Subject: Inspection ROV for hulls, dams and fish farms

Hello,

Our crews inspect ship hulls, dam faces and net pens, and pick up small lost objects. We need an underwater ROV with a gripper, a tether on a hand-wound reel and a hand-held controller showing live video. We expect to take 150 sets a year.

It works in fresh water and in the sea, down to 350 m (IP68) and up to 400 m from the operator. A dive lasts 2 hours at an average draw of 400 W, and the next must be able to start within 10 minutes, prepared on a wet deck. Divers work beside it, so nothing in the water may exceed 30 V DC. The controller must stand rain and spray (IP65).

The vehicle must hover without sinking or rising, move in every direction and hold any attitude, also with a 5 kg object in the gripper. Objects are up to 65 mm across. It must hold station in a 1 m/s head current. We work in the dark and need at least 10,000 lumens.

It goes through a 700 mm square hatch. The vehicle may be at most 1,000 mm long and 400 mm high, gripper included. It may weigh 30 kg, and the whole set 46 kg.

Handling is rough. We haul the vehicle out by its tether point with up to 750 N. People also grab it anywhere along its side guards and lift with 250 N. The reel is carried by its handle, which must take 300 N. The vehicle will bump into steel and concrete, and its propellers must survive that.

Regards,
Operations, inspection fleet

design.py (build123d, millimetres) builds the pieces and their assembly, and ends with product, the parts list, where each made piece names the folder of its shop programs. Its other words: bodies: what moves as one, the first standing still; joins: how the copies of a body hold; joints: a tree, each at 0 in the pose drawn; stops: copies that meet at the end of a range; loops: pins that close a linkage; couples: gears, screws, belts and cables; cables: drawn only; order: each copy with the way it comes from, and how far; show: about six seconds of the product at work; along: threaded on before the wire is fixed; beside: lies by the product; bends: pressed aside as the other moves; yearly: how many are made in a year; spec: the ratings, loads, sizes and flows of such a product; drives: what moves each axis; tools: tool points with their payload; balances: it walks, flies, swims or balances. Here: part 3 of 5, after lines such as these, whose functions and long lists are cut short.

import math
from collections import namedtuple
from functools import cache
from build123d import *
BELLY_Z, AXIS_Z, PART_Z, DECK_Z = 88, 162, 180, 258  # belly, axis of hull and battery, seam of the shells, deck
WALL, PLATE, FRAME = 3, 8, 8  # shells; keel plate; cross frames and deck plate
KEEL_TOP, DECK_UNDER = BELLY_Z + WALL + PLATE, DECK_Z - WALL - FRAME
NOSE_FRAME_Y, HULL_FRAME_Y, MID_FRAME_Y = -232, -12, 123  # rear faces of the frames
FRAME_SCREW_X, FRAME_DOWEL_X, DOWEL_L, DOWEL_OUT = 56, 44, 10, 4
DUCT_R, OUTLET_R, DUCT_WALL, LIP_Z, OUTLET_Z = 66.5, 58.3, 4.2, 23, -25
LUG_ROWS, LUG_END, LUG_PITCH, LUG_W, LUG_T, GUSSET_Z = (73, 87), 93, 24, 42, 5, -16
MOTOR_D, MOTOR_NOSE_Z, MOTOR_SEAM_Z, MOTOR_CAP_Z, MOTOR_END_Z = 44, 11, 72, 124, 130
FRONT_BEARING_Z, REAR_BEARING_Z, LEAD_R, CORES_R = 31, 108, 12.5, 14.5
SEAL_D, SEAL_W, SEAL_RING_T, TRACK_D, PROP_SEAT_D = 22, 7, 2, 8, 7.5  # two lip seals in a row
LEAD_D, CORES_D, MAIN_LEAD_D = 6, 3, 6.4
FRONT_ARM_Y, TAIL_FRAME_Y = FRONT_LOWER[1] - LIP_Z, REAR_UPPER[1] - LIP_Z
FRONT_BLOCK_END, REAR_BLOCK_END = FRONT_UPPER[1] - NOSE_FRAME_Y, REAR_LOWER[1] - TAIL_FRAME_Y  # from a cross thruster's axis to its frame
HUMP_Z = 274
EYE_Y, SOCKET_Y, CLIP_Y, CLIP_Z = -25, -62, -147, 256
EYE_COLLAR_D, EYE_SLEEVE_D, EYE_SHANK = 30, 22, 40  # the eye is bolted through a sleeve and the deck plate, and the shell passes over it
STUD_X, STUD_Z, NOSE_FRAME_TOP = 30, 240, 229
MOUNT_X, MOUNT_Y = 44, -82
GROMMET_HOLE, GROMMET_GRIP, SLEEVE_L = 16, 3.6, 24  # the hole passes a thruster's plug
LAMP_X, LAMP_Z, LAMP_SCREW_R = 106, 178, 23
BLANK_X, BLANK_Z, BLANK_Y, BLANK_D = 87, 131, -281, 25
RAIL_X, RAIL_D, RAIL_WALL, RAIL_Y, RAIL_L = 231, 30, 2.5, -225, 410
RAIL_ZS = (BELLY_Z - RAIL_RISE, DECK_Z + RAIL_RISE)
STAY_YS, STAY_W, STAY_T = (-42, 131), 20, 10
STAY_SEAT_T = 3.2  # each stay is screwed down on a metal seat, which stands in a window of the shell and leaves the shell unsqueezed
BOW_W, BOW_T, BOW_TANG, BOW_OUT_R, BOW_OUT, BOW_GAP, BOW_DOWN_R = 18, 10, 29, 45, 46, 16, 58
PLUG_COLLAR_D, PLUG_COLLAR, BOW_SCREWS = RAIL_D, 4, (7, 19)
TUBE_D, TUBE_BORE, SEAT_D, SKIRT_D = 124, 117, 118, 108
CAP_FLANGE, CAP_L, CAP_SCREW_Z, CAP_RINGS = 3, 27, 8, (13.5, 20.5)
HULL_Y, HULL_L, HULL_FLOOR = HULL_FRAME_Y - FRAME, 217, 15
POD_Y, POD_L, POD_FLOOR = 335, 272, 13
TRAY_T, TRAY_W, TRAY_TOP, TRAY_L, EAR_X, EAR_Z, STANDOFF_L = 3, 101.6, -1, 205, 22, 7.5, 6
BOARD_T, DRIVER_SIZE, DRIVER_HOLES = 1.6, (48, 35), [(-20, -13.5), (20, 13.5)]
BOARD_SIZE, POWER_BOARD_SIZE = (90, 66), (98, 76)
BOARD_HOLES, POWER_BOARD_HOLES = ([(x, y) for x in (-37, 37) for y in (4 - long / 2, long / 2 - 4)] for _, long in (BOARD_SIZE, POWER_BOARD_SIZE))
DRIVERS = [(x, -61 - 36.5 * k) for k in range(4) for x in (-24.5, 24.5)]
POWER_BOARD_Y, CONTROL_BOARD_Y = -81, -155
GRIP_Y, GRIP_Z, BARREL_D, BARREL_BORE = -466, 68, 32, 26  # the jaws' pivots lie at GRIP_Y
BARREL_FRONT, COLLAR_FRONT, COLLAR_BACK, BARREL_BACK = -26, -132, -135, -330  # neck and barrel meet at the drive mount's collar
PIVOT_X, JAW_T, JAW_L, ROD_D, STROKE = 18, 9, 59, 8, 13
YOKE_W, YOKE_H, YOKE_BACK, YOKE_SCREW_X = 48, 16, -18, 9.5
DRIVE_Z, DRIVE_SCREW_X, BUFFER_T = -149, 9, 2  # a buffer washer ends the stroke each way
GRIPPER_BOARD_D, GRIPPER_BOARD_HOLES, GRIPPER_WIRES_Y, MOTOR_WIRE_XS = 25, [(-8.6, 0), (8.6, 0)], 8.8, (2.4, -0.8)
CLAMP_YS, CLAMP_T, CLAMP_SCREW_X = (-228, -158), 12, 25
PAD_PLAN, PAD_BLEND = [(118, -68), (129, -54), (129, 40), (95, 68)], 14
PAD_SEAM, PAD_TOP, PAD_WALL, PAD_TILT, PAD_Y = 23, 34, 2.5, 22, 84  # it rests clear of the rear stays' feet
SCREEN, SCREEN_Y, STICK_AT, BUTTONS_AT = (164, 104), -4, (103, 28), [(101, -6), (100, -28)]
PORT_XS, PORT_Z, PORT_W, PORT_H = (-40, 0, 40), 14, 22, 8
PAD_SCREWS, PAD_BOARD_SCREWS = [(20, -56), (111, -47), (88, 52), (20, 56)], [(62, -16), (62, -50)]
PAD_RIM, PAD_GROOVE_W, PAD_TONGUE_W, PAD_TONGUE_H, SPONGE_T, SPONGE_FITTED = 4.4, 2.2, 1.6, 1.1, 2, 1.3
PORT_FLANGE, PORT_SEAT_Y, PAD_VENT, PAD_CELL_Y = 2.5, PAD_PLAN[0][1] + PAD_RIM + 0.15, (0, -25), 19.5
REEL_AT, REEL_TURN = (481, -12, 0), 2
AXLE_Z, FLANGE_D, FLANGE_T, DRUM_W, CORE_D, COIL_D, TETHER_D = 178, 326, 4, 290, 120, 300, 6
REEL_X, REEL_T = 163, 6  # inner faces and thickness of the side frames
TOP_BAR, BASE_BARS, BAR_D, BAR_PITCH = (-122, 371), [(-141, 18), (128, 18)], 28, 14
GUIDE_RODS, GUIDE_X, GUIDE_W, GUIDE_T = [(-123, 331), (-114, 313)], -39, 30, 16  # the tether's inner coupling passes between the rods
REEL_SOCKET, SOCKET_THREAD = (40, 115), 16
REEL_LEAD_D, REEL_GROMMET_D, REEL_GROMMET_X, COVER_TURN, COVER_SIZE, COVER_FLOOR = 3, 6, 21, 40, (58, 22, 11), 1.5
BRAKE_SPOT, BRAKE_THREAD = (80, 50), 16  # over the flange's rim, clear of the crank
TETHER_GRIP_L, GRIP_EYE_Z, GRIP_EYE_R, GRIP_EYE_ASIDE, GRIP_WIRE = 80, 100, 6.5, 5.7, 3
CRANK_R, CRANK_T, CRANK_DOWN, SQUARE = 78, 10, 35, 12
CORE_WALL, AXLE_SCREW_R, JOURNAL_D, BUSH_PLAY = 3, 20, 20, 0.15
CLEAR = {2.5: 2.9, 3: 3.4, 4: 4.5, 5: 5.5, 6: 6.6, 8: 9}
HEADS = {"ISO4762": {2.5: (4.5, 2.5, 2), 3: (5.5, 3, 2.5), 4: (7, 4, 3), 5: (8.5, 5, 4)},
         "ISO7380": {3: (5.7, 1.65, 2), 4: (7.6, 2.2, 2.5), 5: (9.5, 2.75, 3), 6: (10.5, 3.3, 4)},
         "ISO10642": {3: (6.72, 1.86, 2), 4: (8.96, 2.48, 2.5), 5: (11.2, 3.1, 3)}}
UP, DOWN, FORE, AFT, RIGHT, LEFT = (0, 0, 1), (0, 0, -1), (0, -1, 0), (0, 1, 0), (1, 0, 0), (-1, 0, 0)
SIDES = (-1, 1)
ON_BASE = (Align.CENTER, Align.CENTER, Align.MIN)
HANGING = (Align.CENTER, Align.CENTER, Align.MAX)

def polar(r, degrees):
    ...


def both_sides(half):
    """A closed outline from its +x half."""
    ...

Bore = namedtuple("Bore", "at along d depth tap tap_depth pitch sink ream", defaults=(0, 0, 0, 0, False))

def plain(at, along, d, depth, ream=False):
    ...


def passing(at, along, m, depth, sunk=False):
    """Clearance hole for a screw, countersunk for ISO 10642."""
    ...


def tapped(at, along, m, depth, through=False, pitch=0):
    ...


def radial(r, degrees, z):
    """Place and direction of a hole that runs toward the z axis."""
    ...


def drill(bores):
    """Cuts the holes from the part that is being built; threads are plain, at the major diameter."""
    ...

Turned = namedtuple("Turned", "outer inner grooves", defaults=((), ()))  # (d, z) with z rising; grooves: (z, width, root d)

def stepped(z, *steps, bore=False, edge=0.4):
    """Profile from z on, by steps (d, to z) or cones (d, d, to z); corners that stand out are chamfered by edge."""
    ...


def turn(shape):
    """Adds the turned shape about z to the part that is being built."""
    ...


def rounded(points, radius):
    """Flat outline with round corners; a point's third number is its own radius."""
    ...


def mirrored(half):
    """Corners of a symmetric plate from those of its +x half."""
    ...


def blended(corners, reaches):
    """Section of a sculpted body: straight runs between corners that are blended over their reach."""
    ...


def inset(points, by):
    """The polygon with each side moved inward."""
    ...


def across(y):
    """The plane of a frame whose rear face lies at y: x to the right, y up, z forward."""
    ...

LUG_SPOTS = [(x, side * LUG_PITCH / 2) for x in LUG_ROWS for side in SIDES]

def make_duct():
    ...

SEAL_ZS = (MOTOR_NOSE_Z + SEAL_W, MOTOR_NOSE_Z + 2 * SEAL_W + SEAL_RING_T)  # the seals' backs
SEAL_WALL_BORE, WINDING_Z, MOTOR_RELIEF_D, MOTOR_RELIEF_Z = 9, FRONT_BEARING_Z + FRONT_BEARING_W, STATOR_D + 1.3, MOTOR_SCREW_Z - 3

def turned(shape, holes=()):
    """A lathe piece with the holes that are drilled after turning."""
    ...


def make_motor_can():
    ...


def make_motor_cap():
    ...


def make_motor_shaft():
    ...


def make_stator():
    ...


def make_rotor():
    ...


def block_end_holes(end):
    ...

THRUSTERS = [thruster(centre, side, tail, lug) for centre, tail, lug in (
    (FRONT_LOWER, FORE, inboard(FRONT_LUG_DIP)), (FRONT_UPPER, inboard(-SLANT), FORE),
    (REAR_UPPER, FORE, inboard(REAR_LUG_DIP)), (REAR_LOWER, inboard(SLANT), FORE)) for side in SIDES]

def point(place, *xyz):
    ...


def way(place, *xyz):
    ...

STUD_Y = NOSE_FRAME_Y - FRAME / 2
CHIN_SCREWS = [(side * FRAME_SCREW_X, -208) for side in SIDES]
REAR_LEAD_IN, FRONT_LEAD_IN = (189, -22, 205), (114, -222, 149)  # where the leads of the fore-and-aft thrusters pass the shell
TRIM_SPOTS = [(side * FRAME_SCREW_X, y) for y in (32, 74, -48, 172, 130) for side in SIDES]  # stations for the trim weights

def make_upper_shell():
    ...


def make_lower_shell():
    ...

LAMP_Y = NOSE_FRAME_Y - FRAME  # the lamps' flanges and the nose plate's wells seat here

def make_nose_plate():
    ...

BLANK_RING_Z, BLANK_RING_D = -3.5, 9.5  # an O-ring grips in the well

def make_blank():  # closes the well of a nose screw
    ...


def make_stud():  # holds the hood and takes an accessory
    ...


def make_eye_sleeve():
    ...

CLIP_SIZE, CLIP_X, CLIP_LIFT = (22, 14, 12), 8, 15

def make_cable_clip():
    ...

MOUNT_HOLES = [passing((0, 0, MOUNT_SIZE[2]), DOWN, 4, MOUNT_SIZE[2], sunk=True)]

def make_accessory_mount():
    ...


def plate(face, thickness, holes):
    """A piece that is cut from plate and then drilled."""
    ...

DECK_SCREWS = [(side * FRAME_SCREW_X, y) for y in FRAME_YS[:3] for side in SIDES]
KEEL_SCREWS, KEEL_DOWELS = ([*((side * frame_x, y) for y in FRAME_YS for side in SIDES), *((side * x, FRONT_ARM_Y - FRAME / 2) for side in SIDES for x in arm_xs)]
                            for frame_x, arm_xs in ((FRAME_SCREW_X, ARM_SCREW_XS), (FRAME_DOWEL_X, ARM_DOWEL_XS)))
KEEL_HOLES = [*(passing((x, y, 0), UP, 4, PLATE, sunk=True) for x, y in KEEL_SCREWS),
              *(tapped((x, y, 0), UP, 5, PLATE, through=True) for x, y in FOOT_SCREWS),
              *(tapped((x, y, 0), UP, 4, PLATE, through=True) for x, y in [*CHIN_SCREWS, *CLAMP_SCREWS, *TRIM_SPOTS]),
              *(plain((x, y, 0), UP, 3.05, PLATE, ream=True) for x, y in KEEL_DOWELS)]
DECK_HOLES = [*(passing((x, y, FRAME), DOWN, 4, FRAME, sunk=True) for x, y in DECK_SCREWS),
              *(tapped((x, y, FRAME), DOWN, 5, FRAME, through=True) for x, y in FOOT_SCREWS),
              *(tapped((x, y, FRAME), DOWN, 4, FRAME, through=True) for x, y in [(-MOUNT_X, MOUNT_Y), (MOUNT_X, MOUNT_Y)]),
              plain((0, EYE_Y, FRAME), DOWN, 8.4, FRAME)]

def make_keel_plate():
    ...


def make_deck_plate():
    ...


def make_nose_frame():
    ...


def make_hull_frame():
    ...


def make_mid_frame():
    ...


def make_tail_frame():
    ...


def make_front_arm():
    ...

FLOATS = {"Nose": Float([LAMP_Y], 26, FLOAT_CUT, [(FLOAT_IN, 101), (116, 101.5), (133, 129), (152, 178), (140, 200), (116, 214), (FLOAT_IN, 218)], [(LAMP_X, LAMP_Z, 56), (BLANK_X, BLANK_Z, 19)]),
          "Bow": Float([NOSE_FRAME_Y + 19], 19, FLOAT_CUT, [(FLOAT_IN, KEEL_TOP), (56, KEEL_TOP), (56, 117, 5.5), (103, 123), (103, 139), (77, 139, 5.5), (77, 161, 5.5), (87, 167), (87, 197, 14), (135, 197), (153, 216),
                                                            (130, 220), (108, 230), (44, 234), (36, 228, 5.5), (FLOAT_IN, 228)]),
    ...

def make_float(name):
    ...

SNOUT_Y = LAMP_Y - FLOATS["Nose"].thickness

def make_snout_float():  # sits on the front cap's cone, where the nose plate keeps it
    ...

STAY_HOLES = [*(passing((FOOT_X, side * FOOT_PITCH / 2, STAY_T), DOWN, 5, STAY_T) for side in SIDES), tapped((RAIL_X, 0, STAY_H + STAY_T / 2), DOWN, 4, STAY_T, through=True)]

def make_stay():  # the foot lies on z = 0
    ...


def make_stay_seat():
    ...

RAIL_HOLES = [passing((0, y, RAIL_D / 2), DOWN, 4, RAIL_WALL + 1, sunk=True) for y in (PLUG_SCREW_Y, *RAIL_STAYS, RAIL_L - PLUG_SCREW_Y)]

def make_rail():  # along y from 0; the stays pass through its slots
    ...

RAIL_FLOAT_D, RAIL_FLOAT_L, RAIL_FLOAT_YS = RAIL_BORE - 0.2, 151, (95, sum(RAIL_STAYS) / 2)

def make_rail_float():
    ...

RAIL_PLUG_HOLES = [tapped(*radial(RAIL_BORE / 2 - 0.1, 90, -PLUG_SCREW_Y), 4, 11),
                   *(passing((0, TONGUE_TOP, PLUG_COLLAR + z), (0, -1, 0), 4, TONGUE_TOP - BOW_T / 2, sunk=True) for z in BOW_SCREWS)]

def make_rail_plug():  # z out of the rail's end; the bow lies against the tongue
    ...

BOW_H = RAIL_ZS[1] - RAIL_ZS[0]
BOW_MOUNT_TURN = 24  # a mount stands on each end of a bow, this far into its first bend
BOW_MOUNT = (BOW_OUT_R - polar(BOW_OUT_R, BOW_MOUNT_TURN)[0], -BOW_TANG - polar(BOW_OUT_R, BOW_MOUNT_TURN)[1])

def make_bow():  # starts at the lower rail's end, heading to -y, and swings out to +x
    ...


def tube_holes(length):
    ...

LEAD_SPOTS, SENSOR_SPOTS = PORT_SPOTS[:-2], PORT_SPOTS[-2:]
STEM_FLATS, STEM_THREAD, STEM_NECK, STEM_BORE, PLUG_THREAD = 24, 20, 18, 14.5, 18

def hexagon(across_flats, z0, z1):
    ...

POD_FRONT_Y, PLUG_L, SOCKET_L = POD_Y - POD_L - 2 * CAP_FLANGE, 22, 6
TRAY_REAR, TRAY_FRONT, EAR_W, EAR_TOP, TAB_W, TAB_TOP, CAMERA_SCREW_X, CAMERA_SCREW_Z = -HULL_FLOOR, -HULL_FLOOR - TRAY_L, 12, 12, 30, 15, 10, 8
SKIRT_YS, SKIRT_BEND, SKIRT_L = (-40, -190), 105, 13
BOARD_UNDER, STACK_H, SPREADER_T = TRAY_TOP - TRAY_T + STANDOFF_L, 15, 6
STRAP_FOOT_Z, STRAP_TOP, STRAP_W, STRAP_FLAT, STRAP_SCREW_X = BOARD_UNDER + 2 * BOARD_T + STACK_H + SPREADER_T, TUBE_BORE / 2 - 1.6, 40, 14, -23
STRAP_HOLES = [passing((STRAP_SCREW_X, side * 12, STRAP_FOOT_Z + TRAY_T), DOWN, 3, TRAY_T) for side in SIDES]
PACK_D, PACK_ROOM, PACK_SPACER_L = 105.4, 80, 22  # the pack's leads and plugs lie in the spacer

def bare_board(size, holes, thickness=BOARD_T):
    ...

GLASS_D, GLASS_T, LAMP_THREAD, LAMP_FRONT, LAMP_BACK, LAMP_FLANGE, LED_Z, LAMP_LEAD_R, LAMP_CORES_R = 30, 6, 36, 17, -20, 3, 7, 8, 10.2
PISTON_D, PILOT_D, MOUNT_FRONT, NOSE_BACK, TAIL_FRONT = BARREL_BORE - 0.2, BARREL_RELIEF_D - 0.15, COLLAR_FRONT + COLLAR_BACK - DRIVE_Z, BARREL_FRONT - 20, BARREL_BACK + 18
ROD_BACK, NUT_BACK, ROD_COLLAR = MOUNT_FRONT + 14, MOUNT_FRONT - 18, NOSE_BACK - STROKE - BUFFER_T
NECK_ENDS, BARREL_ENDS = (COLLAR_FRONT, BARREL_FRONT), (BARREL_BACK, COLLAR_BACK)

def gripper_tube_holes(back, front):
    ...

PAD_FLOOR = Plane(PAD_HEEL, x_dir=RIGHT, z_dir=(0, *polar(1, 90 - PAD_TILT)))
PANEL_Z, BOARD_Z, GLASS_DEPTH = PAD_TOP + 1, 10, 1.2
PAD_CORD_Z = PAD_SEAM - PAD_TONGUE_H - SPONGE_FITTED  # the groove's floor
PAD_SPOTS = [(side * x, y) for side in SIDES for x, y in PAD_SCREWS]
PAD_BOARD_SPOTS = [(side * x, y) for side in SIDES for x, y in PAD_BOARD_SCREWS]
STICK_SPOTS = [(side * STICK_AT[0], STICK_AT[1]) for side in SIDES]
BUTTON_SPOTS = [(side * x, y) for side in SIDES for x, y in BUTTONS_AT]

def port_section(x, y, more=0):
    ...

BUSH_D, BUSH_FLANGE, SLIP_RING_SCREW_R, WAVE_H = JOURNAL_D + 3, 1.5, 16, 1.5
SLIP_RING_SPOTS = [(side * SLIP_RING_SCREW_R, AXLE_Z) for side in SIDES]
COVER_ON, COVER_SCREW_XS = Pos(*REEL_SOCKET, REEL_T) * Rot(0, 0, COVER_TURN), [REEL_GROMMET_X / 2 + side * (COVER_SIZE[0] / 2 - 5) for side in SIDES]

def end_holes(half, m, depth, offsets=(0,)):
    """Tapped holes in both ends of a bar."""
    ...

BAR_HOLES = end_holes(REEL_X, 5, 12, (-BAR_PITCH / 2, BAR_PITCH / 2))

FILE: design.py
BAR_NECK_D, BAR_NECK_X = 24, REEL_X - 6
HANDLE_BAR = Turned(stepped(-REEL_X, (BAR_NECK_D, -BAR_NECK_X), (BAR_D, BAR_NECK_X), (BAR_NECK_D, REEL_X)), (), [(z - 1.5, 3, BAR_D - 3) for z in (-107, -36, 36, 107)])
GUIDE_ROD_D, TIE_D = 8, 8
GUIDE_ROD_HOLES, TIE_HOLES = end_holes(REEL_X, 4, 10), end_holes(DRUM_W / 2, 4, 10)
TIE_ANGLES, TIE_R, CORE_SCREW_Z, CORE_L = range(45, 360, 90), (CORE_D - TIE_D) / 2 - CORE_WALL, DRUM_W / 2 - 20, DRUM_W - 0.6
TIE_SPOTS = [polar(TIE_R, a) for a in TIE_ANGLES]
AXLE_SPOTS = [polar(AXLE_SCREW_R, 90 * k) for k in range(4)]
# Screws through the core into the tie rods carry the winding torque.
CORE_SINK = 0.2  # the heads lie under the coil
TIE_THREADS = [tapped(*radial(TIE_D / 2, 0, side * CORE_SCREW_Z), 4, TIE_D, through=True) for side in SIDES]
CORE_HOLES = [passing(*radial(CORE_D / 2 - CORE_SINK, a, side * CORE_SCREW_Z), 4, CORE_WALL + 0.5, sunk=True) for a in TIE_ANGLES for side in SIDES]
HAND_HOLE, HAND_HOLE_Z, ANCHOR_AT = (56, 100), 56 - DRUM_W / 2, (-32, 0)


def bar(d, half, holes=(), wall=0):
    with BuildPart() as piece:
        Cylinder(d / 2, 2 * half)
        if wall:
            Cylinder(d / 2 - wall, 2 * half, mode=Mode.SUBTRACT)
        if holes:
            drill(holes)
    return piece.part


@cache
def make_handle_bar():
    return turned(HANDLE_BAR, BAR_HOLES)


@cache
def make_base_bar():
    return bar(BAR_D, REEL_X, BAR_HOLES)


@cache
def make_guide_rod():
    return bar(GUIDE_ROD_D, REEL_X, GUIDE_ROD_HOLES)


@cache
def make_tie_rod():
    return bar(TIE_D, DRUM_W / 2, TIE_HOLES + TIE_THREADS)


def hand_hole():
    wide, long = HAND_HOLE
    return Plane.YZ * rounded(mirrored([(wide / 2, HAND_HOLE_Z + side * long / 2) for side in SIDES]), 20)


@cache
def make_drum_core():  # the tether's inner end is clipped and plugged in through the hand hole
    with BuildPart() as core:
        add(bar(CORE_D, CORE_L / 2, CORE_HOLES, CORE_WALL))
        extrude(hand_hole(), CORE_D, dir=RIGHT, mode=Mode.SUBTRACT)
    return core.part


# The brake knob presses its pad on the drum's flange: lightly as a drag, hard as a lock
BRAKE_PAD_D, BRAKE_PAD_T, PAD_STEM_D, PAD_STEM_L, KNOB_SHANK, KNOB_D = 13, 4, 6, 6, 22, 36
BRAKE_KNOB = Turned(stepped(0, (BRAKE_THREAD, KNOB_SHANK), (KNOB_D, KNOB_SHANK + 12), edge=1), [(PAD_STEM_D, 0), (PAD_STEM_D, PAD_STEM_L + 1)], [(KNOB_SHANK - 3, 3, BRAKE_THREAD - 2.2)])
KNOB_FLUTES = [plain((*polar(KNOB_D / 2 + 1, 60 * k), KNOB_SHANK + 12), DOWN, 10, 12.5) for k in range(6)]


@cache
def make_brake_knob():
    return turned(BRAKE_KNOB, KNOB_FLUTES)


GUIDE_PITCH = math.dist(*GUIDE_RODS)
GUIDE_SLOT = TETHER_D - 0.6  # the tether's soft jacket is pressed through it into the eye, and out again
GUIDE_HOLES = [plain((0, side * GUIDE_PITCH / 2, GUIDE_W), DOWN, GUIDE_ROD_D + 0.4, GUIDE_W) for side in SIDES]
GUIDE_EYE = [Bore((side * GUIDE_T / 2, 0, GUIDE_W / 2), (-side, 0, 0), TETHER_D + 1, GUIDE_T / 2 + 0.5, sink=13) for side in SIDES]


def guide_outline():
    return rounded(mirrored([(GUIDE_T / 2, side * (GUIDE_PITCH + GUIDE_T) / 2) for side in SIDES]), 4)


@cache
def make_guide_block():  # the tether runs out between the rods, through a flared eye
    with BuildPart() as block:
        add(plate(guide_outline(), GUIDE_W, GUIDE_HOLES + GUIDE_EYE))
        with Locations((0, 0, GUIDE_W / 2)):
            Box(2 * GUIDE_T, GUIDE_SLOT, GUIDE_W, align=ON_BASE, mode=Mode.SUBTRACT)
    return block.part


AXLE_SPIGOT_D, AXLE_BORE, AXLE_FLANGE_T, FLANGE_WINDOWS = 26, 14, 5, 6
FLANGE_HOLES = [*(passing((x, y, FLANGE_T), DOWN, 4, FLANGE_T) for x, y in [*TIE_SPOTS, ANCHOR_AT]), *(tapped((x, y, FLANGE_T), DOWN, 4, FLANGE_T, through=True) for x, y in AXLE_SPOTS)]


def flange_outline():
    with BuildSketch() as disc:
        Circle(FLANGE_D / 2)
        Circle(AXLE_SPIGOT_D / 2 + 0.15, mode=Mode.SUBTRACT)
        with PolarLocations(0, FLANGE_WINDOWS):
            add(rounded([polar(r, a) for r, a in ((88, -16), (140, -19), (140, 19), (88, 16))], 12), mode=Mode.SUBTRACT)
    return disc.sketch.face()


@cache
def make_drum_flange():
    return plate(flange_outline(), FLANGE_T, FLANGE_HOLES)


# The axles' z is the reel's x, outward.
AXLE_SEAT = DRUM_W / 2 + FLANGE_T
CRANK_X = REEL_X + REEL_T + 2
SQUARE_END, CRANK_SCREW_X = CRANK_X + CRANK_T - 1, CRANK_X + CRANK_T + 3  # the washer clamps the crank, not the axle
AXLE_SCREW_HOLES = [passing((x, y, AXLE_SEAT + AXLE_FLANGE_T), DOWN, 4, AXLE_FLANGE_T) for x, y in AXLE_SPOTS]
AXLE_STEPS = [(AXLE_SPIGOT_D, AXLE_SEAT), (2 * AXLE_SCREW_R + 12, AXLE_SEAT + AXLE_FLANGE_T)]
HOLLOW_AXLE = Turned(stepped(DRUM_W / 2, *AXLE_STEPS, (28, REEL_X - BUSH_FLANGE), (JOURNAL_D - BUSH_PLAY, REEL_X + REEL_T - 1)), stepped(DRUM_W / 2, (AXLE_BORE, REEL_X + REEL_T - 1), bore=True))
CRANK_AXLE = Turned(stepped(DRUM_W / 2, *AXLE_STEPS, (28, REEL_X - BUSH_FLANGE - WAVE_H), (JOURNAL_D - BUSH_PLAY, SQUARE_END)))
CRANK_AXLE_HOLES = [*AXLE_SCREW_HOLES, tapped((0, 0, SQUARE_END), DOWN, 6, 13)]


@cache
def make_hollow_axle():
    return turned(HOLLOW_AXLE, AXLE_SCREW_HOLES)


def axle_square():
    return rounded(mirrored([((SQUARE - 0.06) / 2, side * (SQUARE - 0.06) / 2) for side in SIDES]), 1)


@cache
def make_crank_axle():
    with BuildPart() as axle:
        turn(CRANK_AXLE)
        with BuildSketch(Plane.XY.offset(CRANK_X)):
            Circle(JOURNAL_D)
            add(axle_square(), mode=Mode.SUBTRACT)
        extrude(amount=CRANK_T, mode=Mode.SUBTRACT)
        drill(CRANK_AXLE_HOLES)
    return axle.part


CRANK_HOLES = [tapped((CRANK_R, 0, CRANK_T), DOWN, 8, CRANK_T, through=True)]


def crank_outline():
    with BuildSketch() as arm:
        with Locations((CRANK_R / 2, 0)):
            SlotCenterToCenter(CRANK_R, 28)
    return arm.sketch.face()


@cache
def make_crank():
    with BuildPart() as crank:
        extrude(crank_outline(), CRANK_T, dir=UP)
        Box(SQUARE, SQUARE, 3 * CRANK_T, mode=Mode.SUBTRACT)
        drill(CRANK_HOLES)
    return crank.part


GRIP_START, GRIP_END, SPINDLE_END = 33, 115, 107  # from the crank's outer face
CRANK_STEM = Turned(stepped(-CRANK_T, (8, 0), (24, GRIP_START - 7), (18, GRIP_START), (10, SPINDLE_END)), (), [(-2, 2, 6.2)])
CRANK_STEM_HOLES = [tapped((0, 0, SPINDLE_END), DOWN, 5, 11)]
CRANK_GRIP = Turned([(15, GRIP_START + 0.2), (15, GRIP_START + 6), (19, GRIP_START + 32), (20, GRIP_END - 24), (20, GRIP_END - 2), (17, GRIP_END)],
                    [(10.2, GRIP_START + 0.2), (10.2, SPINDLE_END - 0.2), (13, SPINDLE_END - 0.2), (13, GRIP_END)])


@cache
def make_crank_stem():
    return turned(CRANK_STEM, CRANK_STEM_HOLES)


@cache
def make_crank_grip():
    return turned(CRANK_GRIP)


# ---------------------------------------------------------------- standard parts and bought units
def rod(d, z0, z1, at=(0, 0)):
    return Solid.make_cylinder(d / 2, z1 - z0, Plane((*at, z0)))


def unit(solids, less=(), holes=()):
    with BuildPart() as piece:
        add(solids)
        if less:
            add(less, mode=Mode.SUBTRACT)
        if holes:
            drill(holes)
    return piece.part


def ring(bore, outside, z0, z1):
    return unit([rod(outside, z0, z1)], [rod(bore, z0, z1)])


@cache
def wave_washer(bore, outside, t, high):
    """As fitted: its crests lie on z = 0 and z = high."""
    xs = [outside * 0.3 * k for k in range(-2, 3)]
    with BuildPart() as washer:
        with BuildSketch(Plane.XZ):
            with BuildLine():
                for lift in (0, t):
                    Spline([(x, lift + (high - t) * (k % 2)) for k, x in enumerate(xs)], tangents=[(1, 0)] * len(xs))
                for x in (xs[0], xs[-1]):
                    Line((x, 0), (x, t))
            make_face()
        extrude(amount=outside, both=True)
        add(ring(bore, outside, -1, high + 1), mode=Mode.INTERSECT)
    return washer.part


@cache
def screw(kind, m, length):
    d, high, key = HEADS[kind][m]
    shank = [(0.8 * m, -length), (m, 0.1 * m - length)]
    head = {"ISO4762": [(m, 0), (d, 0), (d, 0.9 * high), (0.9 * d, high)], "ISO10642": [(m, -high), (d, 0)],
            "ISO7380": [(m, 0), (d, 0), (d, 0.15 * high), (0.8 * d, 0.65 * high), (0.45 * d, high)]}[kind]
    top = head[-1][1]
    return unit([turned(Turned([*shank, *head]))], [hexagon(key, top - 0.55 * high, top + 1)])


@cache
def tapping_screw(length):
    return unit([turned(Turned([(1.5, -length), (2.9, 1.2 - length), (2.9, 0), (5.5, 0), (5.5, 1.4), (3.6, 2.4)]))], [hexagon(2, 1.2, 3)])


@cache
def lock_nut(m, across_flats, high):
    return unit([hexagon(across_flats, 0, 0.66 * high), rod(across_flats - 0.8, 0, high)], [rod(m, 0, high)])


@cache
def panel_nut(m, across_flats, high):
    return unit([hexagon(across_flats, 0, high)], [rod(m, 0, high)])


@cache
def dowel(d, length):
    return turned(Turned(stepped(0, (d, length), edge=0.1 * d)))


@cache
def o_ring(bore, cord):
    with BuildPart() as seal:
        Torus((bore + cord) / 2, cord / 2)
    return seal.part


RACE_W, RACE_DEPTH = 2.4, 0.6


def raceway(shoulder, width):
    """Steps of the face between a ball bearing's rings; the balls count to the outer ring"""
    return (shoulder, (width - RACE_W) / 2), (shoulder - 2 * RACE_DEPTH, (width + RACE_W) / 2), (shoulder, width)


@cache
def inner_ring(bore, shoulder, width):
    return turned(Turned(stepped(0, *raceway(shoulder, width), edge=0), stepped(0, (bore, width), bore=True, edge=0.3)))


@cache
def outer_ring(shoulder, outside, width):
    return turned(Turned(stepped(0, (outside, width), edge=0.3), stepped(0, *raceway(shoulder, width), bore=True, edge=0)))


@cache
def make_lip_seal():  # the open side faces +z
    section = [(21, 0), (22, 0.7), (22, 6.3), (21, 7), (18.4, 7), (18, 2), (12.2, 2), (12.6, 6.6), (11.2, 6.6), (8, 5), (11, 0)]
    with BuildPart() as seal:
        revolve(Face(Wire.make_polygon([(d / 2, 0, z) for d, z in section])), Axis.Z)
    return seal.part


@cache
def make_penetrator():  # seats on z = 0, the thread points to -z
    return unit([rod(10, -7, 0), hexagon(14, 0, 5), turned(Turned([(12, 5), (12, 11), (9.5, 14)]))], [rod(7.2, -7, 14)])


THRUSTER_PLUG_L = 18


@cache
def make_thruster_socket():  # seats on z = 0, the thread points to -z
    return unit([rod(10, -7, 0), hexagon(14, 0, 4), rod(10, 4, 10)])


@cache
def make_thruster_plug():  # its sleeve screws onto the socket
    return turned(Turned([(14, 4), (14, 12), (11, 13), (8, THRUSTER_PLUG_L)], [(10, 4), (10, 10)]))


@cache
def make_lead_plug():  # its sleeve's hexagon stands behind the hull frame, where an 11 mm flare-nut spanner reaches it from the side
    return unit([turned(Turned([(14, 4), (14, 10.5), (9, 10.5), (8, THRUSTER_PLUG_L)], [(10, 4), (10, 10)])), hexagon(11, 10.5, 16.5)])


INNER_PLUG_Z, INNER_PLUG_L = -HULL_FLOOR - 0.5, 11


@cache
def make_feed_through():  # seats on z = 0; a plug screws onto each end
    return unit([rod(10, INNER_PLUG_Z - 5, 0), hexagon(14, 0, 4), rod(10, 4, 10)])


@cache
def make_inner_plug():
    return turned(Turned([(8, INNER_PLUG_Z - INNER_PLUG_L), (13, INNER_PLUG_Z - 7), (13, INNER_PLUG_Z)], [(10, INNER_PLUG_Z - 5), (10, INNER_PLUG_Z)]))


TRIM_D, TRIM_T = 38, 11


def gap_pad(place, wide, long):
    """As squeezed between a face, which looks along place's z, and the hull's bore."""
    with BuildPart() as squeezed:
        with Locations(place):
            Box(wide, long, 3, align=ON_BASE)
        Cylinder(TUBE_BORE / 2, 2 * long, rotation=(90, 0, 0), mode=Mode.INTERSECT)
    return squeezed.part


@cache
def make_skirt_pad():
    return gap_pad(Pos(TRAY_W / 2, 0, TRAY_TOP - 2 * TRAY_T) * Rot(0, SKIRT_BEND, 0) * Pos(SKIRT_L / 2, 0, 2 * TRAY_T), SKIRT_L - 1, SKIRT_YS[0] - SKIRT_YS[1] - 10)


@cache
def make_strap_pad():
    return gap_pad(Pos(0, 0, STRAP_TOP), STRAP_FLAT, STRAP_W)


@cache
def slab(*size):
    with BuildPart() as block:
        Box(*size, align=ON_BASE)
    return block.part


P_CLIP_REACH, P_CLIP_T = 10, 2


@cache
def make_p_clip():  # its screw stands on the origin, the cable runs along y
    with BuildPart() as clip:
        with BuildSketch(Plane.XZ):
            with Locations((-P_CLIP_REACH, 0)):
                Rectangle(P_CLIP_REACH + 5, P_CLIP_T, align=Align.MIN)
            with Locations((-P_CLIP_REACH, TETHER_D / 2 + 1)):
                Circle(TETHER_D / 2 + 0.9)
                Circle(TETHER_D / 2, mode=Mode.SUBTRACT)
        extrude(amount=5, both=True)
        drill([passing((0, 0, P_CLIP_T), DOWN, 4, P_CLIP_T)])
    return clip.part


@cache
def make_grommet():  # the middle of its groove lies on z = 0
    half = [(GROMMET_HOLE, GROMMET_GRIP / 2), (GROMMET_HOLE + 4, GROMMET_GRIP / 2), (GROMMET_HOLE + 3, GROMMET_GRIP / 2 + 1.5)]
    return turned(Turned([*((d, -z) for d, z in half[::-1]), *half], [(LEAD_D, side * half[-1][1]) for side in SIDES]))


@cache
def make_reel_grommet():  # its groove runs from z = 0 down through the frame
    lip = REEL_GROMMET_D + 3
    return turned(Turned(stepped(-REEL_T - 1.5, (lip, -REEL_T), (REEL_GROMMET_D, 0), (lip, 1.5)), [(REEL_LEAD_D, -REEL_T - 1.5), (REEL_LEAD_D, 1.5)]))


@cache
def make_lead_sleeve():  # slit along its length, to go round a lead that has its plugs on
    return unit([ring(LEAD_D, 8.5, -SLEEVE_L / 2, SLEEVE_L / 2)], [slab(LEAD_D, 0.3, SLEEVE_L).moved(Pos(LEAD_D / 2, 0, -SLEEVE_L / 2))])


@cache
def hex_plug(m, across_flats, high):
    return unit([rod(m, -7, 0), hexagon(across_flats, 0, 5), rod(across_flats - 3, 5, high)])


@cache
def make_wet_plug():
    return unit([turned(Turned([(PLUG_THREAD, -8), (PLUG_THREAD, 0), (23, 0), (23, PLUG_L), (10, PLUG_L), (10, PLUG_L + 8), (7, PLUG_L + 11)])), hexagon(STEM_FLATS, 0, 8)])


@cache
def make_wet_socket():
    return unit([rod(16, -POD_FLOOR, 0), hexagon(STEM_FLATS, 0, SOCKET_L)], [rod(10, SOCKET_L - 12, SOCKET_L)])


PACK_PAD, PROBE_DROP = 5.5, 48.5  # the pads as squeezed; the leak probe lies low in the hull
PACK_L = POD_L + 2 * (CAP_FLANGE - POD_FLOOR - PACK_PAD) - PACK_SPACER_L
PACK_PLUG_X, PACK_PLUG, PACK_BAND_W = 26, (11, 26, 10), 25  # two foam bands centre the pack in the tube


@cache
def make_battery_pack():
    return unit([turned(Turned(stepped(0, (PACK_D, PACK_L), edge=2))), *(slab(*PACK_PLUG).moved(Pos(side * PACK_PLUG_X, 0, PACK_L)) for side in SIDES)])


@cache
def make_leak_probe():
    return slab(8, 4, 10)

@cache
def make_camera():  # its back lies on z = 0
    return unit([Solid.make_box(30, 30, 24, Plane((-15, -15, 0))), turned(Turned([(16, 24), (16, 34), (22, 36), (22, 43)], [(12, 41), (18, 43)]))],
                holes=[tapped((side * CAMERA_SCREW_X, CAMERA_SCREW_Z, 0), UP, 3, 6) for side in SIDES])


SPREADER_THREADS = [tapped((*hole.at[:2], BOARD_T + SPREADER_T), DOWN, 3, SPREADER_T, through=True) for hole in STRAP_HOLES]


@cache
def make_video_computer():
    return unit([bare_board(BOARD_SIZE, BOARD_HOLES), Solid.make_box(42, STRAP_W, SPREADER_T, Plane((-31, -STRAP_W / 2, BOARD_T))), Solid.make_box(14, 16, 8, Plane((27, -8, BOARD_T)))], holes=SPREADER_THREADS)


@cache
def make_stacking_standoff():
    return unit([rod(3, -6, 0), hexagon(5.5, 0, STACK_H)], [rod(3, STACK_H - 6, STACK_H)])


@cache
def make_led():
    return unit([rod(25, 0, 1), rod(14, 1, 1.7), *(Solid.make_box(6, 3, 1.5, Plane((-3, side * 9.5 - 1.5, 1))) for side in SIDES)], [rod(5, 0, 1, (LAMP_CORES_R + 0.8, 0))])


@cache
def make_thumb_screw():
    return turned(Turned([(4, -12), (5, -11.5), (5, 0), (10, 0), (10, 7.5), (20, 7.5), (20, 11), (19, 11.5)]))


@cache
def make_tether_eye():
    with BuildPart() as eye:
        turn(Turned([(8, -EYE_SHANK), (8, 0), (EYE_COLLAR_D, 0), (EYE_COLLAR_D, 2), (22, 4)]))
        with Locations(Location((0, 0, 17), (0, 90, 0))):
            Torus(13, 2.5)
    return eye.part


@cache
def make_tether_socket():  # M12 circular connector with its cap on
    return turned(Turned([(SOCKET_THREAD, -12), (SOCKET_THREAD, 0), (19, 0), (19, 2), (13, 2), (13, 10), (11, 11)]))


@cache
def make_tether_plug():  # M12 circular connector; the cable enters at z = 0
    return turned(Turned([(8, 0), (10, 12), (15, 14), (15, 34), (18, 34), (18, 48), (12, 48), (12, 55)], [(9, 47), (9, 55)]))


@cache
def make_tether_grip():
    with BuildPart() as grip:
        add([rod(TETHER_D + 1.6, 0, TETHER_GRIP_L), rod(5, TETHER_GRIP_L - 10, GRIP_EYE_Z - GRIP_EYE_R + 0.5, (GRIP_EYE_ASIDE, 0))])
        with Locations(Location((GRIP_EYE_ASIDE, 0, GRIP_EYE_Z), (0, 90, 0))):
            Torus(GRIP_EYE_R, GRIP_WIRE / 2)
        add(rod(TETHER_D, 0, TETHER_GRIP_L), mode=Mode.SUBTRACT)
    return grip.part


# Snap hook DIN 5299 C: length, wire, width of the wide end, inner width of the narrow end, heights of the gate's rivet and tip
HOOK_L, HOOK_WIRE, HOOK_WIDE, HOOK_EYE, HOOK_LOW, HOOK_TIP = 50, 5, 25, 8, 8.5, 27.5
GATE_X = (HOOK_EYE + HOOK_WIRE) / 2


@cache
def make_snap_hook():  # the grip's eye bears in its narrow end, at the origin
    big = (HOOK_WIDE - HOOK_WIRE) / 2
    high = HOOK_L - 1.5 * HOOK_WIRE - big
    bend = 180 + 2 * math.degrees(math.atan2(big - GATE_X, high - HOOK_EYE / 2))
    with BuildPart() as hook:
        with BuildLine(Plane.XZ):
            Line((GATE_X, HOOK_TIP), (GATE_X, high))
            top = CenterArc((GATE_X - big, high), big, 0, bend)
            end = CenterArc((0, HOOK_EYE / 2), GATE_X, bend, 360 - bend)
            Line(top @ 1, end @ 0)
            Line(end @ 1, (GATE_X, HOOK_LOW + HOOK_WIRE / 2))
        with BuildSketch(Plane((GATE_X, 0, HOOK_LOW + HOOK_WIRE / 2))):
            Circle(HOOK_WIRE / 2)
        sweep()
        with Locations(*((GATE_X, side * 0.68 * HOOK_WIRE, z) for side in SIDES for z in (HOOK_LOW + 0.25 * HOOK_WIRE, HOOK_TIP - 0.1 * HOOK_WIRE))):
            Box(2 * HOOK_WIRE, HOOK_WIRE, 2 * HOOK_WIRE, mode=Mode.SUBTRACT)  # both ends are flattened, to go into the gate's forks
        with Locations((GATE_X - 0.83 * HOOK_WIRE, 0, HOOK_TIP + 0.45 * HOOK_WIRE)):
            Box(2 * HOOK_WIRE, HOOK_WIRE, 0.44 * HOOK_WIRE, mode=Mode.SUBTRACT)  # holds the gate's pin under load
        drill([plain((GATE_X, -HOOK_WIRE / 2, HOOK_LOW), AFT, 0.37 * HOOK_WIRE, HOOK_WIRE)])
    return hook.part


@cache
def make_hook_gate():
    with BuildPart() as gate:
        add(rod(HOOK_WIRE, HOOK_LOW - HOOK_WIRE / 2, HOOK_TIP + 0.84 * HOOK_WIRE, (GATE_X, 0)))
        with Locations((GATE_X, 0, HOOK_LOW - 1.22 * HOOK_WIRE), (GATE_X, 0, HOOK_TIP - 0.15 * HOOK_WIRE)):
            Box(2 * HOOK_WIRE, 0.4 * HOOK_WIRE, 2 * HOOK_WIRE, align=ON_BASE, mode=Mode.SUBTRACT)  # forks
        for z, d in ((HOOK_LOW, 0.35 * HOOK_WIRE), (HOOK_TIP + 0.45 * HOOK_WIRE, 0.3 * HOOK_WIRE)):  # rivet and pin
            with Locations(Location((GATE_X, 0, z), (90, 0, 0))):
                Cylinder(d / 2, 0.9 * HOOK_WIRE)
    return gate.part


@cache
def make_spindle_drive():
    return unit([turned(Turned([(20, DRIVE_Z - 86), (20, DRIVE_Z - 76), (22, DRIVE_Z - 76), (22, DRIVE_Z)], [(6.2, DRIVE_Z - 6), (6.2, DRIVE_Z)]))],
                holes=[tapped((side * DRIVE_SCREW_X, 0, DRIVE_Z), DOWN, 2.5, 7) for side in SIDES])


SPINDLE_TIP = ROD_BACK - 9


@cache
def make_spindle():
    return unit([rod(6, DRIVE_Z - 5.9, SPINDLE_TIP)])


@cache
def make_screen():  # the glass's back lies on z = 0
    with BuildPart() as screen:
        with BuildSketch():
            RectangleRounded(*SCREEN, 3)
        extrude(amount=GLASS_DEPTH)
        Box(SCREEN[0] - 10, SCREEN[1] - 10, 5, align=HANGING)
    return screen.part


STICK_BALL_Z = -3


@cache
def make_stick_base():
    return unit([turned(Turned([(22, -20), (22, 0), (28, 0), (27, 2)], [(8, STICK_BALL_Z), (21, 2)]))], [Solid.make_sphere(6.1, Plane((0, 0, STICK_BALL_Z)))])


@cache
def make_stick():
    return unit([Solid.make_sphere(6, Plane((0, 0, STICK_BALL_Z))), turned(Turned([(5, 0), (5, 5.5), (14, 7), (14, 9)], [(4, 8), (11, 9)]))])


@cache
def make_button_body():
    return turned(Turned([(7, -18), (7, -12), (12, -12), (12, 0), (14, 0), (13, 1.5)], [(9.1, -4.5), (9.1, 1.5)]))


@cache
def make_button():
    return turned(Turned([(9, -3), (9, 3), (8, 3.5)]))


@cache
def make_controller_board():  # in the controller's coordinates, with its three flanged and capped sockets
    middle, flange_y = -36, PORT_SEAT_Y + SPONGE_FITTED
    with BuildPart() as board:
        add(bare_board((140, 48), [(x, y - middle) for x, y in PAD_BOARD_SPOTS]).moved(Location((0, middle, BOARD_Z))))
        with Locations(*((side * PAD_SCREWS[0][0], PAD_SCREWS[0][1], BOARD_Z) for side in SIDES)):
            Box(12.5, 12.5, BOARD_T, align=ON_BASE, mode=Mode.SUBTRACT)
        extrude([port_section(x, PAD_PLAN[0][1] + 1.5) for x in PORT_XS], 17, dir=AFT)
        extrude([port_section(x, flange_y, PORT_FLANGE) for x in PORT_XS], 1.5, dir=AFT)
        with Locations((0, -30, BOARD_Z + BOARD_T)):
            Box(70, 30, 6, align=ON_BASE)
    return board.part


@cache
def make_port_gasket():  # as cut
    with BuildPart() as gasket:
        for more, mode in ((PORT_FLANGE, Mode.ADD), (0, Mode.SUBTRACT)):
            extrude(port_section(0, PORT_SEAT_Y + SPONGE_FITTED, more), SPONGE_T, dir=FORE, mode=mode)
    return gasket.part


@cache
def make_case_cord():  # as it lies in the open groove
    path = blended([(x, y, PAD_CORD_Z + SPONGE_T / 2) for x, y in inset(both_sides(PAD_PLAN), PAD_RIM / 2)], [PAD_BLEND] * 2 * len(PAD_PLAN)).outer_wire()
    with BuildPart() as cord:
        with BuildSketch(Plane(path @ 0, z_dir=path % 0)):
            Circle(SPONGE_T / 2)
        sweep(path=path)
    return cord.part


CELL_SIZE = (112, 60, 12)


@cache
def make_pouch_cell():
    return slab(*CELL_SIZE)


@cache
def make_bush():
    return turned(Turned([(BUSH_D - 1, -REEL_T), (BUSH_D, 1 - REEL_T), (BUSH_D, 0), (30, 0), (30, BUSH_FLANGE)], [(JOURNAL_D, -REEL_T), (JOURNAL_D, BUSH_FLANGE)]))


@cache
def make_slip_ring():  # its flange seats on z = 0
    with BuildPart() as case:
        with BuildSketch():
            SlotCenterToCenter(2 * SLIP_RING_SCREW_R, 10)
            Circle(13)
        extrude(amount=2)
        turn(Turned(stepped(0, (18, 10), edge=1.5)))
        drill([plain((0, 0, 0), UP, 10.1, 7), *(passing((y, 0, 2), DOWN, 3, 2) for y, _ in SLIP_RING_SPOTS)])
    return case.part


@cache
def make_slip_ring_rotor():
    return unit([rod(9.95, -12, 6.9)])


@cache
def make_tether_coil():
    turns = int(DRUM_W // TETHER_D)
    crown, first = TETHER_D / 15, -turns * TETHER_D / 2  # the turns' relief
    r = COIL_D / 2 - crown
    with BuildPart() as coil:
        with BuildSketch(Plane.XZ):
            with BuildLine():
                for z in (first + k * TETHER_D for k in range(turns)):
                    ThreePointArc((r, z), (r + crown, z + TETHER_D / 2), (r, z + TETHER_D))
                Polyline((r, -first), (CORE_D / 2, -first), (CORE_D / 2, first), (r, first))
            make_face()
        revolve(axis=Axis.Z)
    return coil.part


# ---------------------------------------------------------------- places
def facing(at, z_dir, x_dir=RIGHT):
    return Plane(at, x_dir=x_dir, z_dir=z_dir).location


def seats(places, bores, lift=0):
    """Where the screws' heads bear: at the holes' mouths, or lift further out."""
    return [place * Plane(Vector(b.at) - Vector(b.along) * lift, z_dir=-Vector(b.along)).location for place in places for b in bores]


def each(places, *offsets):
    return [place * (o if isinstance(o, Location) else Pos(0, 0, o)) for place in places for o in offsets]


OVER, ROLLED = Rot(180, 0, 0), Rot(0, 180, 0)
KEEL_AT, DECK_AT = Pos(0, 0, BELLY_Z + WALL), Pos(0, 0, DECK_UNDER)
NOSE_FRAME_AT, HULL_FRAME_AT, MID_FRAME_AT, TAIL_FRAME_AT = (across(y).location for y in (NOSE_FRAME_Y, HULL_FRAME_Y, MID_FRAME_Y, TAIL_FRAME_Y))


def on_both_sides(y, thickness):
    """A plate of the +x side whose rear face lies at y, and the same plate turned over to the other side."""
    return [across(y).location * Pos(0, 0, thickness) * ROLLED, across(y).location]


def float_places(name):
    return [place for y in FLOATS[name].rears for place in on_both_sides(y, FLOATS[name].thickness)]


FRONT_BLOCKS_AT, REAR_BLOCKS_AT = THRUSTERS[2:4], THRUSTERS[6:]
WASHER_T = 0.8
LUG_SEATS = each(THRUSTERS, *(Pos(x, y, LIP_Z - LUG_T) * OVER for x, y in LUG_SPOTS))
BLOCK_SEATS = seats(FRONT_BLOCKS_AT, block_end_holes(FRONT_BLOCK_END), FRAME) + seats(REAR_BLOCKS_AT, block_end_holes(REAR_BLOCK_END), FRAME)
TRIM_AT = [Pos(x, y, BELLY_Z) * OVER for x, y in TRIM_SPOTS[6:7]]  # for fresh water; in the sea all ten stations are taken

HULL_AT, POD_AT = facing((0, HULL_Y, AXIS_Z), FORE), facing((0, POD_Y, AXIS_Z), FORE)
FRONT_CAP_AT, POD_FRONT_AT = (at * Pos(0, 0, length + 2 * CAP_FLANGE) * ROLLED for at, length in ((HULL_AT, HULL_L), (POD_AT, POD_L)))
CAPS_AT = [HULL_AT, FRONT_CAP_AT, POD_AT, POD_FRONT_AT]
TUBE_SEATS = seats([HULL_AT * Pos(0, 0, CAP_FLANGE)], tube_holes(HULL_L)) + seats([POD_AT * Pos(0, 0, CAP_FLANGE)], tube_holes(POD_L))
TRAY_AT = Pos(0, HULL_Y, AXIS_Z)
THERMAL_PAD_T = 0.5
DRIVERS_AT = [TRAY_AT * Pos(x, y, TRAY_TOP - TRAY_T - THERMAL_PAD_T) * OVER * Rot(0, 0, 180 * (x < 0)) for x, y in DRIVERS]
STACK_AT = TRAY_AT * Pos(0, CONTROL_BOARD_Y, BOARD_UNDER + BOARD_T + STACK_H)
POWER_BOARD_AT, CONTROL_BOARD_AT = (TRAY_AT * Pos(0, y, BOARD_UNDER) for y in (POWER_BOARD_Y, CONTROL_BOARD_Y))
ON_BOARD, ON_POWER_BOARD = ([Pos(x, y, BOARD_T) for x, y in holes] for holes in (BOARD_HOLES, POWER_BOARD_HOLES))
STRAP_AT, COMPASS_AT = TRAY_AT * Pos(0, CONTROL_BOARD_Y), TRAY_AT * Pos(0, TRAY_FRONT - 18, TAB_TOP)
HANDLE_AT = facing((0, POD_Y, AXIS_Z), AFT)
LAMPS_AT = [facing((side * LAMP_X, LAMP_Y, LAMP_Z), FORE, (-side, 0, 0)) for side in SIDES]

GRIPPER_AT = facing((0, GRIP_Y, GRIP_Z), FORE)
GRIPPER_BOARD_AT, ON_GRIPPER_BOARD = GRIPPER_AT * Pos(0, 0, TAIL_FRONT + STACK_H), [Pos(x, y, BOARD_T) for x, y in GRIPPER_BOARD_HOLES]
YOKE_AT = Pos(0, GRIP_Y, GRIP_Z - YOKE_H / 2)
JAWS_AT = [Pos(-PIVOT_X, GRIP_Y, GRIP_Z + JAW_T / 2) * ROLLED, Pos(PIVOT_X, GRIP_Y, GRIP_Z - JAW_T / 2)]
CLAMPS_AT = [facing((0, y + CLAMP_T / 2, GRIP_Z), FORE) for y in CLAMP_YS]
MOTOR_SOCKETS_AT = each(THRUSTERS, Pos(LEAD_R, 0, MOTOR_END_Z))
SLEEVES_AT = [facing((side * x, y, z), (side, 0, 0), AFT) for x, y, z in (FRONT_LEAD_IN, REAR_LEAD_IN) for side in SIDES]
PORTS_AT = [HULL_AT * Pos(x, y) * OVER for x, y in LEAD_SPOTS]
PENETRATORS_AT = [*each(LAMPS_AT, Pos(LAMP_LEAD_R, 0, LAMP_BACK) * OVER), GRIPPER_AT * Pos(0, 0, BARREL_BACK - 3) * OVER]
BARREL_SEATS = seats([GRIPPER_AT], gripper_tube_holes(*BARREL_ENDS) + gripper_tube_holes(*NECK_ENDS))

CORNERS = [(side, level) for level in SIDES for side in SIDES]  # of the guards; level -1 is below
STAY_SEATS_AT = [facing((0, y, DECK_Z - WALL if level > 0 else BELLY_Z + WALL), (0, 0, level), (side, 0, 0)) for side, level in CORNERS for y in STAY_YS]
STAYS_AT = each(STAY_SEATS_AT, STAY_SEAT_T)
RAILS_AT = [facing((side * RAIL_X, RAIL_Y, RAIL_ZS[level > 0]), (0, 0, level), (level, 0, 0)) for side, level in CORNERS]
RAIL_PLUGS_AT = [place for rail in RAILS_AT for place in (rail * facing((0, 0, 0), FORE), rail * facing((0, RAIL_L, 0), AFT, LEFT))]
BOWS_AT = [facing((side * RAIL_X, y + end * (PLUG_COLLAR + 0.5), RAIL_ZS[side * end > 0]), (0, 0, -side * end), (side, 0, 0))
           for y, end in ((RAIL_Y, -1), (RAIL_Y + RAIL_L, 1)) for side in SIDES]
MOUNTS_AT = [Pos(side * MOUNT_X, MOUNT_Y, DECK_Z) for side in SIDES]
BOW_MOUNTS_AT = [facing(point(bow, *BOW_MOUNT, z), UP, way(bow, *polar(1, BOW_MOUNT_TURN - 90), 0)) * Pos(0, 0, BOW_T / 2) for bow in BOWS_AT for z in (0, BOW_H)]
CLIP_AT = Pos(0, CLIP_Y, CLIP_Z)
BLANKS_AT = [facing((side * BLANK_X, BLANK_Y, BLANK_Z), FORE) for side in SIDES]

PAD_AT = Pos(0, PAD_Y, DECK_Z) * PAD_FLOOR.location.inverse()
STICKS_AT, BUTTONS_ON = ([PAD_AT * Pos(x, y, PANEL_Z) for x, y in spots] for spots in (STICK_SPOTS, BUTTON_SPOTS))
CASE_SEATS = [PAD_AT * Pos(x, y, PAD_SEAM - 3.5) * OVER for x, y in PAD_SPOTS]
PANEL_T = PANEL_Z - PAD_TOP + PAD_WALL

REEL = Pos(*REEL_AT) * Rot(0, 0, REEL_TURN)


def on_reel(x, y=0, z=0, side=1):
    """A place on the reel with its z along the axle, toward side."""
    return REEL * facing((x, y, z), (side, 0, 0), AFT)


def reel_ends(half, spots):
    return [on_reel(side * half, y, z, side) for side in SIDES for y, z in spots]


REEL_OUT = REEL_X + REEL_T
AXLES_AT = [on_reel(0, 0, AXLE_Z, side) * Rot(0, 0, side * (180 + CRANK_DOWN)) for side in SIDES]
DRUM_AT = AXLES_AT[1]
STEM_AT = DRUM_AT * Pos(CRANK_R, 0, CRANK_X + CRANK_T)
GUIDE_LINE = Vector(GUIDE_RODS[0]) - Vector(GUIDE_RODS[1])
GUIDE_AT = on_reel(GUIDE_X, *GUIDE_RODS[1]) * Rot(0, 0, math.degrees(math.atan2(-GUIDE_LINE.X, GUIDE_LINE.Y))) * Pos(0, GUIDE_PITCH / 2)
SLIP_RING_AT, BRAKE_AT = on_reel(-REEL_OUT, 0, AXLE_Z, -1), on_reel(AXLE_SEAT + BRAKE_PAD_T, *BRAKE_SPOT)
COVER_AT = on_reel(-REEL_OUT) * COVER_ON
ANCHOR_ON, COUPLING_D, COUPLING_L = DRUM_AT * Pos(*ANCHOR_AT, -DRUM_W / 2), 10, 50
COUPLING_AT = DRUM_AT * Pos(20, -32, HAND_HOLE_Z - 10)
HANK = (50, 0, AXLE_Z + COIL_D / 2)  # the tether's free end lies coiled on top
TETHER_PLUG_AT = REEL * facing((HANK[0], 54, HANK[2] + 3), (0, 1, 1))
TETHER_GRIP_AT = REEL * facing((HANK[0] + 58, -6, HANK[2] + 20), LEFT, FORE)
HOOK_AT = TETHER_GRIP_AT * Pos(GRIP_EYE_ASIDE, 0, GRIP_EYE_Z + GRIP_EYE_R - GRIP_WIRE / 2 - 0.1) * Rot(0, 0, 180)

if __name__ == "__main__":
    thermal_pad, pack_pad = bare_board(DRIVER_SIZE, DRIVER_HOLES, THERMAL_PAD_T), ring(PACK_ROOM - 4, SKIRT_D - 8, 0, PACK_PAD)
    assembly = Compound(children=[
        KEEL_AT * make_keel_plate(),  # Keel plate
        DECK_AT * make_deck_plate(),  # Deck plate
        NOSE_FRAME_AT * make_nose_frame(),  # Nose frame
        HULL_FRAME_AT * make_hull_frame(),  # Hull frame
        MID_FRAME_AT * make_mid_frame(),  # Mid frame
        TAIL_FRAME_AT * make_tail_frame(),  # Tail frame
        *[place * make_front_arm() for place in on_both_sides(FRONT_ARM_Y, FRAME)],  # Front arm
        *[place * screw("ISO10642", 4, 14) for place in seats([KEEL_AT], KEEL_HOLES[:len(KEEL_SCREWS)]) + seats([DECK_AT], DECK_HOLES[:len(DECK_SCREWS)])],  # Frame screw
        *[Pos(x, y, KEEL_TOP - DOWEL_OUT) * dowel(3, DOWEL_L) for x, y in KEEL_DOWELS],  # Frame dowel
        across(SNOUT_Y).location * make_snout_float(),  # Snout float
        *[place * make_float("Nose") for place in float_places("Nose")],  # Nose float
        *[place * make_float("Bow") for place in float_places("Bow")],  # Bow float
        *[place * make_float("Cheek") for place in float_places("Cheek")],  # Cheek float
        *[place * make_float("Fore") for place in float_places("Fore")],  # Fore float
        *[place * make_float("Shoulder") for place in float_places("Shoulder")],  # Shoulder float
        *[place * make_float("Waist") for place in float_places("Waist")],  # Waist float
        *[place * make_float("Flank") for place in float_places("Flank")],  # Flank float
        *[place * make_float("Bay") for place in float_places("Bay")],  # Bay float
        *[place * make_float("Mid") for place in float_places("Mid")],  # Mid float
        *[place * make_float("Pod") for place in float_places("Pod")],  # Pod float
        *[place * make_float("Quarter") for place in float_places("Quarter")],  # Quarter float
        *[place * make_float("Tail") for place in float_places("Tail")],  # Tail float
        *[place * make_float("Stern") for place in float_places("Stern")],  # Stern float
        Pos() * make_upper_shell(),  # Upper shell
        Pos() * make_lower_shell(),  # Lower shell
        Pos() * make_nose_plate(),  # Nose plate
        *[facing((side * BLANK_X, LAMP_Y - 3, BLANK_Z), FORE) * screw("ISO7380", 4, 10) for side in SIDES],  # Nose screw
        *[place * make_blank() for place in BLANKS_AT],  # Blank
        *[place * o_ring(BLANK_RING_D, 1.5) for place in each(BLANKS_AT, BLANK_RING_Z)],  # Blank O-ring
        *[Pos(x, y, BELLY_Z) * OVER * screw("ISO7380", 4, 8) for x, y in CHIN_SCREWS],  # Chin screw
        *[place * ring(CLEAR[4], TRIM_D, 0, TRIM_T) for place in TRIM_AT],  # Trim anode
        *[place * screw("ISO7380", 4, 20) for place in each(TRIM_AT, TRIM_T)],  # Anode screw
        *[Pos(side * STUD_X, STUD_Y, NOSE_FRAME_TOP) * make_stud() for side in SIDES],  # Stud
        *[place * make_accessory_mount() for place in MOUNTS_AT + BOW_MOUNTS_AT],  # Accessory mount
        *[place * screw("ISO10642", 4, 25) for place in seats(MOUNTS_AT, MOUNT_HOLES)],  # Mount screw
        *[place * screw("ISO10642", 4, 20) for place in seats(BOW_MOUNTS_AT, MOUNT_HOLES)],  # Bow mount screw
        CLIP_AT * ring(4.3, 8, 0, CLIP_LIFT),  # Clip spacer
        CLIP_AT * Pos(0, 0, CLIP_LIFT) * make_cable_clip(),  # Cable clip
        CLIP_AT * Pos(0, 0, CLIP_LIFT + CLIP_SIZE[2]) * screw("ISO4762", 4, 35),  # Clip screw
        CLIP_AT * Pos(0, 0, -WALL) * OVER * lock_nut(4, 7, 5),  # Clip nut
        Pos(0, EYE_Y, HUMP_Z) * make_tether_eye(),  # Tether eye
        DECK_AT * Pos(0, EYE_Y, FRAME) * make_eye_sleeve(),  # Eye sleeve
        DECK_AT * Pos(0, EYE_Y) * OVER * ring(8.4, 16, 0, 1.6),  # Eye washer
        DECK_AT * Pos(0, EYE_Y, -1.6) * OVER * lock_nut(8, 13, 9.2),  # Eye nut
        *[place * make_tether_socket() for place in (Pos(0, SOCKET_Y, HUMP_Z), on_reel(-REEL_OUT, *REEL_SOCKET, -1))],  # Tether socket
        Pos(0, SOCKET_Y, HUMP_Z - WALL) * OVER * panel_nut(SOCKET_THREAD, 24, 8),  # Socket nut
        *[place * make_stay_seat() for place in STAY_SEATS_AT],  # Stay seat
        *[place * make_stay() for place in STAYS_AT],  # Stay
        *[place * screw("ISO7380", 5, 20) for place in seats(STAYS_AT, STAY_HOLES[:2])],  # Stay screw
        *[place * make_rail() for place in RAILS_AT],  # Rail
        *[place * make_rail_float() for place in each(RAILS_AT, *(facing((0, y, 0), AFT) for y in RAIL_FLOAT_YS))],  # Rail float
        *[place * make_rail_plug() for place in RAIL_PLUGS_AT],  # Rail plug
        *[place * screw("ISO10642", 4, 20) for place in seats(RAILS_AT, RAIL_HOLES[1:3])],  # Rail screw
        *[place * screw("ISO10642", 4, 12) for place in seats(RAILS_AT, RAIL_HOLES[::3])],  # Plug screw
        *[place * make_bow() for place in BOWS_AT],  # Guard bow
        *[place * screw("ISO10642", 4, 16) for place in seats(RAIL_PLUGS_AT, RAIL_PLUG_HOLES[1:])],  # Bow screw
        *[place * make_duct() for place in THRUSTERS],  # Duct
        *[place * make_motor_can() for place in THRUSTERS],  # Motor can
        *[place * make_motor_cap() for place in THRUSTERS],  # Motor cap
        *[place * make_motor_shaft() for place in THRUSTERS],  # Motor shaft
        *[place * make_stator() for place in THRUSTERS],  # Motor stator
        *[place * make_rotor() for place in THRUSTERS],  # Motor rotor
        *[place * make_lip_seal() for place in each(THRUSTERS, *(Pos(0, 0, z) * OVER for z in SEAL_ZS))],  # Shaft seal
        *[place * ring(SEAL_WALL_BORE, SEAL_D - 0.1, 0, SEAL_RING_T) for place in each(THRUSTERS, SEAL_ZS[0])],  # Seal support ring
